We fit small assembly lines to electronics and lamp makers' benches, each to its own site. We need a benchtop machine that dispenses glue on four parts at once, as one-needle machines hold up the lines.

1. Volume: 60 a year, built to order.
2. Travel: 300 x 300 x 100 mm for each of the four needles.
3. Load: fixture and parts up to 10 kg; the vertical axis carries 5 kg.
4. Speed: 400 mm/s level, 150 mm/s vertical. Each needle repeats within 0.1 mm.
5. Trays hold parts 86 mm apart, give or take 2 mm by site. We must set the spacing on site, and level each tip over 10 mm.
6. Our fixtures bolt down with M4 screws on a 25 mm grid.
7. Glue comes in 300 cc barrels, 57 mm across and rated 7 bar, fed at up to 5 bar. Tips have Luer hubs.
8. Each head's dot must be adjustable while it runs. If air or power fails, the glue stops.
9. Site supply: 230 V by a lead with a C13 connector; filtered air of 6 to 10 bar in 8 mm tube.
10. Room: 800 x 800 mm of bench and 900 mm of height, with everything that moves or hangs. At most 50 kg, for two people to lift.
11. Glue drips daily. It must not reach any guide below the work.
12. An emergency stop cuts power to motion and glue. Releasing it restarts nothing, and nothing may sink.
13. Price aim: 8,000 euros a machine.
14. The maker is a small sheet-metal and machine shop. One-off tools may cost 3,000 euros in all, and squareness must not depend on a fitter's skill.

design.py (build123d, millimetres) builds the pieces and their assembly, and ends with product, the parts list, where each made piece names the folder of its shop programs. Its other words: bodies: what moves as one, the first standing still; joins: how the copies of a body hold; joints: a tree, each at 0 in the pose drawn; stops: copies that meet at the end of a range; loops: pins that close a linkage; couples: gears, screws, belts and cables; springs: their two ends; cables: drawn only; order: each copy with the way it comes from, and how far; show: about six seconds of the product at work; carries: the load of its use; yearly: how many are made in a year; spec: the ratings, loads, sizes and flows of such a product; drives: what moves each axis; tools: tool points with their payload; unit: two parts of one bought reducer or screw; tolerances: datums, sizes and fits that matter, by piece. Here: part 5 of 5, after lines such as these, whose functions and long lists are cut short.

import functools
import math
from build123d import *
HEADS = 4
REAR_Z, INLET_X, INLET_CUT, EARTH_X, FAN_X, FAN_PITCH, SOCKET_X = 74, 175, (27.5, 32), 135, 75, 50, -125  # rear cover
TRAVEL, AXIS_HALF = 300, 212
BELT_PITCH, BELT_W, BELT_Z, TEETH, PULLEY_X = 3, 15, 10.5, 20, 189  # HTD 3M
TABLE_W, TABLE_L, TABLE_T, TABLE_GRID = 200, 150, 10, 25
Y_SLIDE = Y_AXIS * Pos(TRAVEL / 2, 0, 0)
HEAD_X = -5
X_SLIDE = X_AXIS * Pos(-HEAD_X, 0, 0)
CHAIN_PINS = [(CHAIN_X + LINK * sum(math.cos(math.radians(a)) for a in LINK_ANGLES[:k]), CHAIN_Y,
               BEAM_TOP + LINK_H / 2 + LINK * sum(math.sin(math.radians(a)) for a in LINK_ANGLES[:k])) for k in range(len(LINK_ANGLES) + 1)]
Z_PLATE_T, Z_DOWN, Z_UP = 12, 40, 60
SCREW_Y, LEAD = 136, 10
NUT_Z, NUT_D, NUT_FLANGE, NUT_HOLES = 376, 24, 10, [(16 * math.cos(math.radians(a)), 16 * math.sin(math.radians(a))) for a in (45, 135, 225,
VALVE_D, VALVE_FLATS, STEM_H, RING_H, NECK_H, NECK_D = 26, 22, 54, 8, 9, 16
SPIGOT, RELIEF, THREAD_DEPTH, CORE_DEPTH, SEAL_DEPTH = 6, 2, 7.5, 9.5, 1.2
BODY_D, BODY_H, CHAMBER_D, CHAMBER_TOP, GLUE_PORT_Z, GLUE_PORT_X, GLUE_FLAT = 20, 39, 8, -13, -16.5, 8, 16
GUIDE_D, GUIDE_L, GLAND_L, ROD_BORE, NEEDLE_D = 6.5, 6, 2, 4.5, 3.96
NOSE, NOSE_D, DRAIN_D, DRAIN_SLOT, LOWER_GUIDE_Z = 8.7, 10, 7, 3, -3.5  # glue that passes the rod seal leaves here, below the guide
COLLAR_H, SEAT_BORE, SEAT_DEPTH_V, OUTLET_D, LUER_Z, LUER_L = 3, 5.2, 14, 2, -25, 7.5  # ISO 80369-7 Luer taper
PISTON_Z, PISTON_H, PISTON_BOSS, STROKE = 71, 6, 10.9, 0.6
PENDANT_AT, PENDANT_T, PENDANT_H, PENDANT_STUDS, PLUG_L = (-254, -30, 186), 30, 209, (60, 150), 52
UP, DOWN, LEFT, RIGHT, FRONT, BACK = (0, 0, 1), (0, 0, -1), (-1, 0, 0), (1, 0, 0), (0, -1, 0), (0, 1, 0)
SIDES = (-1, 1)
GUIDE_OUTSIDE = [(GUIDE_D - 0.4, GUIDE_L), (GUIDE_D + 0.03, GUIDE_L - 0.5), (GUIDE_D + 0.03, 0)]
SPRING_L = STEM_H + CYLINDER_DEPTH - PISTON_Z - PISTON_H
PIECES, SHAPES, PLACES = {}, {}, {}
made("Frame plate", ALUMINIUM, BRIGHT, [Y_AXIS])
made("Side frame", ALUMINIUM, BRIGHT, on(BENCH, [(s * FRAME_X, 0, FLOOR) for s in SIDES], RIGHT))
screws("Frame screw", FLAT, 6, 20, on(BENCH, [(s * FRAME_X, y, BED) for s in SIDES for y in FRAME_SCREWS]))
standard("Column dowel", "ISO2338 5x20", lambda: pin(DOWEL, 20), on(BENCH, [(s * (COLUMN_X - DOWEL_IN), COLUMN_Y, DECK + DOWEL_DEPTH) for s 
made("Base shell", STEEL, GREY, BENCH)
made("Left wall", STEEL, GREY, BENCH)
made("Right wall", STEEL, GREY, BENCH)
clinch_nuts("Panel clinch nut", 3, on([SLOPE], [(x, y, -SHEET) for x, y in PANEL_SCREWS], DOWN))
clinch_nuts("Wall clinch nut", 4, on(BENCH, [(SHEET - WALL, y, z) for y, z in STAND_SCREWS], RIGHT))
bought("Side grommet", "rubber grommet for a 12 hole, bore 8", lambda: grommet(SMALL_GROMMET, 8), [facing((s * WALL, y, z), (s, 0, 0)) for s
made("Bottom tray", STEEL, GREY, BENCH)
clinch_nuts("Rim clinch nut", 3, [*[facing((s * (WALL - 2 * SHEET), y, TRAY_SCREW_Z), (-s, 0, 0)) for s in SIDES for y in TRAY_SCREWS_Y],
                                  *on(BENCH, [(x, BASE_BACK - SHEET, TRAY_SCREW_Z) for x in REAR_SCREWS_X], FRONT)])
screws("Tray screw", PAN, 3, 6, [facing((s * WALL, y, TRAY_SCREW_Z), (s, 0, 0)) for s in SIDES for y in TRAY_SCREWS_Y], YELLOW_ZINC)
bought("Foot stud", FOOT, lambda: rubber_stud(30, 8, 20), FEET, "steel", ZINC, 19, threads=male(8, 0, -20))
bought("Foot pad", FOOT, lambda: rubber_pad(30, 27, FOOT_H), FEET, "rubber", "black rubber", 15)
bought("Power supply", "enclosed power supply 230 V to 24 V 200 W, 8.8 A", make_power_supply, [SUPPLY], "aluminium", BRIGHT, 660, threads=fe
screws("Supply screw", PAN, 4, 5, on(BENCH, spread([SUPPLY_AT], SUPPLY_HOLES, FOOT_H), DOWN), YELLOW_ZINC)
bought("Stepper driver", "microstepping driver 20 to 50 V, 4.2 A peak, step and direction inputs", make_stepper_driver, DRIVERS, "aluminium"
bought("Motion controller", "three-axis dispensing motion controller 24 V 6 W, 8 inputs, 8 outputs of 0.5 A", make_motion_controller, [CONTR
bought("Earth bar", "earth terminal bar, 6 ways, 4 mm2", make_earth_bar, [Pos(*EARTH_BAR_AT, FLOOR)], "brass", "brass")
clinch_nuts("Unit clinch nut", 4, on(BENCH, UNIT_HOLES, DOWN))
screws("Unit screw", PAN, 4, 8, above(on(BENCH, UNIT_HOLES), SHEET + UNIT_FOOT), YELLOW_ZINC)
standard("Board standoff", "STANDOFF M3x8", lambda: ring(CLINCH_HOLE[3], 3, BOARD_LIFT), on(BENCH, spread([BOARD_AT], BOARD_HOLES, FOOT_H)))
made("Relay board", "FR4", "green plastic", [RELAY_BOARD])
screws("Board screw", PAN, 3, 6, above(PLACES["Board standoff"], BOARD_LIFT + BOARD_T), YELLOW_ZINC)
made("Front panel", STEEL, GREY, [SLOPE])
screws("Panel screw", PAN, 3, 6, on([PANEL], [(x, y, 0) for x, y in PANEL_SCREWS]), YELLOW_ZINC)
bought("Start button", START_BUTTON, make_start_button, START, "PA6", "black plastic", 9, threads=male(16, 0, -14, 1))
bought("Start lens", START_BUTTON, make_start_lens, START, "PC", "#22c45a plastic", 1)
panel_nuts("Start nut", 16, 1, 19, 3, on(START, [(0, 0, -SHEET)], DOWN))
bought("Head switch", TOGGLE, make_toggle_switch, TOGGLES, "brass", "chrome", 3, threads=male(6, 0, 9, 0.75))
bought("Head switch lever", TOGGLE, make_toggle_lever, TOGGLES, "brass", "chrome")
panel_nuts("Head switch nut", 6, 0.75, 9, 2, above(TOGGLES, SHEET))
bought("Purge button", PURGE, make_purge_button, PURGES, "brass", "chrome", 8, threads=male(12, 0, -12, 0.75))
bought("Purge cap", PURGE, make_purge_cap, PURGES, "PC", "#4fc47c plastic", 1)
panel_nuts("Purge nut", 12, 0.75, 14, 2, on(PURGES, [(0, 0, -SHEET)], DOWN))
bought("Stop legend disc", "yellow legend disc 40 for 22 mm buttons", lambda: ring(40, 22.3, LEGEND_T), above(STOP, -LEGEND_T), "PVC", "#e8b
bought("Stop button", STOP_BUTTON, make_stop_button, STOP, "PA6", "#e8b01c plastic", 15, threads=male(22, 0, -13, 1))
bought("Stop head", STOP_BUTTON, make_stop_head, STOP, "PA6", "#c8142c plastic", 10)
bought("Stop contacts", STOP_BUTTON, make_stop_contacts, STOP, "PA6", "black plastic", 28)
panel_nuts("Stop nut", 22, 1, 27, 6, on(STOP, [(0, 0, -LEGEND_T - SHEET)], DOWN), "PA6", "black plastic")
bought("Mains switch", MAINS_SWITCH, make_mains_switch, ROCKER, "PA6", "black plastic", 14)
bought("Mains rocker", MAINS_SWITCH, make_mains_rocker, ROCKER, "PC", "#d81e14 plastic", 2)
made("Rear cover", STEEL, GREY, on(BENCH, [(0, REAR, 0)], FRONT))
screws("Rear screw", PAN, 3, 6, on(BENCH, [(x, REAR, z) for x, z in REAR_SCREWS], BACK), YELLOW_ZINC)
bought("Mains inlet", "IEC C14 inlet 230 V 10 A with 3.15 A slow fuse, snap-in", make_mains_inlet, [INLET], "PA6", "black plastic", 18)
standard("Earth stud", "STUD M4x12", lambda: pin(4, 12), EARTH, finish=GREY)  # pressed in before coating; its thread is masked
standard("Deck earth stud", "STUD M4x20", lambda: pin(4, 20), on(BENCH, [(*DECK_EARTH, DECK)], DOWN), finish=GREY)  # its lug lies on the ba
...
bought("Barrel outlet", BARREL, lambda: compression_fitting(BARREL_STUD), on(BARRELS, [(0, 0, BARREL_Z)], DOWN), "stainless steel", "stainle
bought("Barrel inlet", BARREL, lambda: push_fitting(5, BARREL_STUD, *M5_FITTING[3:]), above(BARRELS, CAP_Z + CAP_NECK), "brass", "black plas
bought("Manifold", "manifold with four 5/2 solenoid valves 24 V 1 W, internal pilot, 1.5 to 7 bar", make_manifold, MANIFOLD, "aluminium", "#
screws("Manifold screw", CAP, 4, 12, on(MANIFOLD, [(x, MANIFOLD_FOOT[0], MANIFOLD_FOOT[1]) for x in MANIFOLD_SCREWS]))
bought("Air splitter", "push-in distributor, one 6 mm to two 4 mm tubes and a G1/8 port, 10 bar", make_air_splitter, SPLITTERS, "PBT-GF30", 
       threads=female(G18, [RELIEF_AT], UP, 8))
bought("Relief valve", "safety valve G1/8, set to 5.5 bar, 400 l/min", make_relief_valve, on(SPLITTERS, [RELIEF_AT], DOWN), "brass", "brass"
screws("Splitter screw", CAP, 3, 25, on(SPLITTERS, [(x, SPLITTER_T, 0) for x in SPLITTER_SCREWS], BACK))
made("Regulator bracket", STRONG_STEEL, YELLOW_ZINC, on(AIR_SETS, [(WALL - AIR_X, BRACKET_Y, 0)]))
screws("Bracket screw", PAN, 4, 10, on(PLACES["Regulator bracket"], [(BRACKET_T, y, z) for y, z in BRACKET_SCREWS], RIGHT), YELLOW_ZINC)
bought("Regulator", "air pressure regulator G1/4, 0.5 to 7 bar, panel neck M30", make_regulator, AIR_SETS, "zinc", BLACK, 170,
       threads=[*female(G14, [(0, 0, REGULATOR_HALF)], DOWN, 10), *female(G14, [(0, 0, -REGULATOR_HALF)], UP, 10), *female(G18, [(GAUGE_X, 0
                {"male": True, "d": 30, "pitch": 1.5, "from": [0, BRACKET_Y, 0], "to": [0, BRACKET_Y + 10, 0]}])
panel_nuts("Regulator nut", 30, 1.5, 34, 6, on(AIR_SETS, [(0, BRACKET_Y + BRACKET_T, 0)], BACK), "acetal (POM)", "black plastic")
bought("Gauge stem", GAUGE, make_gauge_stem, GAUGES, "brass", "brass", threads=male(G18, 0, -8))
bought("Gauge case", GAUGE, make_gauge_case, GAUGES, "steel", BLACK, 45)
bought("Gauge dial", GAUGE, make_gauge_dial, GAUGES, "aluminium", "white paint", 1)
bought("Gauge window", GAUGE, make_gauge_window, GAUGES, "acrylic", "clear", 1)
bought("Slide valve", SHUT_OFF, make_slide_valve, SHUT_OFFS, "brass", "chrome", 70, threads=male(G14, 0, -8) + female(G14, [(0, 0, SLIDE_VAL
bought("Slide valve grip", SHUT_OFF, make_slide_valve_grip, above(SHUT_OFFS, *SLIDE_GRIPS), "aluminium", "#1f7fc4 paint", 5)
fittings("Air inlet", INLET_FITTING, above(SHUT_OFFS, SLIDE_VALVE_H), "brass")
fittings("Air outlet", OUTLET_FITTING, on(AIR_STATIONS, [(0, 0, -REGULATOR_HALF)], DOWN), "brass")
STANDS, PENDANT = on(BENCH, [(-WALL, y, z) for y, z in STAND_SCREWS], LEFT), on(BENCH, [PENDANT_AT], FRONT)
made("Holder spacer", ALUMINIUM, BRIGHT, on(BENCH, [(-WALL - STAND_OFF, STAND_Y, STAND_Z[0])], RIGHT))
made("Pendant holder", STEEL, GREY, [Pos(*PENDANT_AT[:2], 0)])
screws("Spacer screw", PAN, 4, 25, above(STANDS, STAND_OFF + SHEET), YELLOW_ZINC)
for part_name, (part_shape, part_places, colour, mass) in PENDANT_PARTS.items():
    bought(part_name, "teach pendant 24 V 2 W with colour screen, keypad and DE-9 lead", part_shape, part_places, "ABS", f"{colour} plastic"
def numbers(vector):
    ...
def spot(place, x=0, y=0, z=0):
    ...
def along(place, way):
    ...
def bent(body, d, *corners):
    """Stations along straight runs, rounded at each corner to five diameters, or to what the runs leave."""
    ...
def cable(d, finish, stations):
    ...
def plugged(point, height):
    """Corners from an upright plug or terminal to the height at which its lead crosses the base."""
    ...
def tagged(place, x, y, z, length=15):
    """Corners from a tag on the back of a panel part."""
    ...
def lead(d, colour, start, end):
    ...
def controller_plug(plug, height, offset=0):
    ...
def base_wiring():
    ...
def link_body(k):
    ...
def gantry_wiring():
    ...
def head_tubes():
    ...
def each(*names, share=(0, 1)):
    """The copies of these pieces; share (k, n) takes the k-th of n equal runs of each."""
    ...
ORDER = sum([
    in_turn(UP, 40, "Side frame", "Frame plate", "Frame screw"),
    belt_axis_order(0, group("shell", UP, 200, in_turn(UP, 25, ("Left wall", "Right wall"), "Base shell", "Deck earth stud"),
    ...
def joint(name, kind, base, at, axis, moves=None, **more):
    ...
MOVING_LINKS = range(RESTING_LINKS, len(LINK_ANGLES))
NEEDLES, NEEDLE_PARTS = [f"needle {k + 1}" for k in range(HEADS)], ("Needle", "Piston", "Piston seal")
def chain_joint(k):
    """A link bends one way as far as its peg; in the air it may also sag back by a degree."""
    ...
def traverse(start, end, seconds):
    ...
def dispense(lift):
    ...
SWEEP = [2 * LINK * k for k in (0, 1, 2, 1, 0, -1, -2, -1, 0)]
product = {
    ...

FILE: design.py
    "joints": [
        joint("y", "slide", "frame", Y_SLIDE.position, BACK, "table", range=[0, TRAVEL]),
        joint("x", "slide", "frame", X_SLIDE.position, RIGHT, "head", range=[-TRAVEL / 2 - HEAD_X, TRAVEL / 2 - HEAD_X]),
        joint("z", "slide", "head", spot(SPINDLE[0], z=NUT_Z), UP, "valve bar", range=[-Z_DOWN, Z_UP]),
        joint("z motor", "hinge", "head", Z_MOTOR[0].position, UP),
        *[joint(f"{axis} {wheel}", "hinge", "frame", spot(frame, s * PULLEY_X, 0, BELT_Z), along(frame, UP)) for axis, frame in zip("yx", AXES) for s, wheel in zip(SIDES, ("motor", "idler"))],
        *[joint(needle, "slide", "valve bar", valve.position, UP, range=[0, STROKE]) for needle, valve in zip(NEEDLES, VALVES)],
        *[chain_joint(k) for k in MOVING_LINKS],
    ],
    "stops": [{"joint": needle, "at": lift, "between": each(*pair, share=(k, HEADS))}
              for k, needle in enumerate(NEEDLES) for lift, pair in ((0, ("Needle", "Valve seat")), (STROKE, ("Piston", "Stroke screw")))],
    "loops": [{"between": [link_body(MOVING_LINKS[-1]), "head"], "at": [round(v, 3) for v in CHAIN_PINS[-1]], "axis": BACK}],
    "couples": [
        {"follows": "z motor", "drive": "z", "ratio": -360 / LEAD, "between": each("Ball screw", "Ball nut"), "unit": True},
        *[{"follows": f"{axis} motor", "drive": axis, "ratio": 360 / (TEETH * BELT_PITCH), "between": each("Drive pulley", "Belt anchor", share=(k, 2)), "belt": f"Belt-{k + 1}"}
          for k, axis in enumerate("yx")],
        *[{"follows": f"{axis} idler", "drive": f"{axis} motor", "between": each("Idler pulley", "Drive pulley", share=(k, 2)), "belt": f"Belt-{k + 1}"} for k, axis in enumerate("yx")],
    ],
    "springs": [{"copy": copy, "from": [needle, numbers(place.position)], "to": ["valve bar", numbers(spot(place, z=SPRING_L))]}
                for copy, needle, place in zip(each("Closing spring"), NEEDLES, PLACES["Closing spring"])],
    # The steppers give 1.2 N m at most, 0.6 at 500 rpm (on a 9.55 pitch radius) and 0.4 at 1200 rpm (through a 10 lead at 90%).
    # Under a piston, 5 and 6 bar on 189 mm2 give 94 and 113 N, less the spring.
    "drives": [
        *[{"joint": axis, "by": each("Motor stator", "Motor rotor", share=(k, 2)), "rated": 62, "peak": 125, "speed": 500} for k, axis in enumerate("yx")],
        {"joint": "z", "by": each("Z motor stator", "Z motor rotor"), "rated": 226, "peak": 675, "speed": 200, "brake": True},
        *[{"joint": needle, "by": each("Air cylinder", "Piston", share=(k, HEADS)), "rated": 57, "peak": 75, "speed": 60} for k, needle in enumerate(NEEDLES)],
    ],
    "tools": [{"on": "Table-1", "at": numbers(spot(PLACES["Table"][0], z=TABLE_T)), "payload_kg": 10}, {"on": "Valve bar-1", "at": numbers(BAR[0].position), "payload_kg": 5}],

    # 230 V: inlet, 3.15 A fuse, two-pole rocker, power supply; earth from the inlet to the earth bar, and from there one wire each to supply, tray, frame with shell, panel and rear cover.
    # 24 V, 8.8 A: supply to the relay board (1.5 mm2) and its 7.5 A fuse; from there to the controller (0.3 A; it feeds the pendant and the sensors) and the fan (0.1 A).
    # 24 V switched, 6 A: through the board's two force-guided relays in series and its soft start. They hold themselves through one contact of the stop button; the other goes to the controller.
    # After a stop or power-up, the start button's second pole pulls them in, and only if both have dropped; the controller reads the rail, and runs on the next press.
    # Z, X and Y motors (2.8 A a phase): drivers 1, 2 and 3 (4.2 A) on the switched rail, four-core 0.5 mm2 leads; step and direction from the controller.
    # Z brake (0.2 A) and four solenoids (0.04 A each): switched rail and controller outputs 1 to 5, by way of the board, the left harness and the drag chain.
    # Each head switch lies between its solenoid and its output; each purge button grounds its solenoid. The start button goes to the controller's start input.
    # Z, X and Y home sensors: three-core leads to the controller's home inputs 1, 2 and 3. Pendant: eight-core lead to the rear socket, and on to the controller.
    # Plugs on the board are alike only where their pins are: controller and fan, the three drivers, the four heads.
    # Air: each right regulator to two barrels and their relief valve, the left one to the manifold, all by the right harness and the drag chain.
    "cables": [
        *base_wiring(), *gantry_wiring(), *head_tubes(),
        lead(4, "grey", tagged(SOCKET[0], 0, 0, -12, 25), controller_plug("pendant", 84)),
        cable(5, "#c9c4b0 rubber", bent("frame", 5, *plugged(spot(PENDANT[0], 0, -PLUG_L, PENDANT_T / 2), 2.5), (PENDANT_AT[0], 400, 2.5),
                                        (SOCKET_X, 400, 2.5), (SOCKET_X, 370, REAR_Z), spot(SOCKET[0], z=36))),
    ],
    "order": ORDER,
    "show": [
        {"move": {"y": 130}, "seconds": 0.9}, {"move": {"z": 2 - Z_DOWN}, "seconds": 0.4}, dispense(STROKE),
        traverse(0, 60, 0.6), {"move": {"y": 195}, "seconds": 0.6, "steady": True}, traverse(60, 0, 0.6), {"move": {"y": 130}, "seconds": 0.6, "steady": True},
        dispense(0), {"move": {"z": 25}, "seconds": 0.4},
        *[traverse(start, end, 0.15) for start, end in zip(SWEEP, SWEEP[1:])], {"move": {"y": 0, "z": 0}, "seconds": 0.9},
    ],
    "carries": [{"on": ["Table-1"], "newtons": 100}, {"on": ["Valve bar-1"], "newtons": 50}],
    "tolerances": {  # the guides are pressed in 0.02 to 0.04 tight
        "Valve yoke": {"features": [{"at": [GUIDE_D / 2, 0, z], "size": "JS6"} for z in (LOWER_GUIDE_Z + GUIDE_L / 2, STEM_H + SPIGOT - GUIDE_L / 2)]},
        "Needle guide": {"features": [{"at": [GUIDE_OUTSIDE[-1][0] / 2, 0, GUIDE_L / 2], "size": "js6"}]},
    },
    "spec": {
        "grams": 44000,
        "volts": 230, "watts": 200,
        "flows": [{"of": "glue", "bar": 5, "in": numbers(spot(valve, GLUE_PORT_X, 0, GLUE_PORT_Z)), "out": numbers(spot(seat, z=LUER_Z - LUER_L + 1)),
                   "open": {needle: STROKE}, "shut": {needle: 0}} for needle, valve, seat in zip(NEEDLES, VALVES, SEATS)],
    },
}
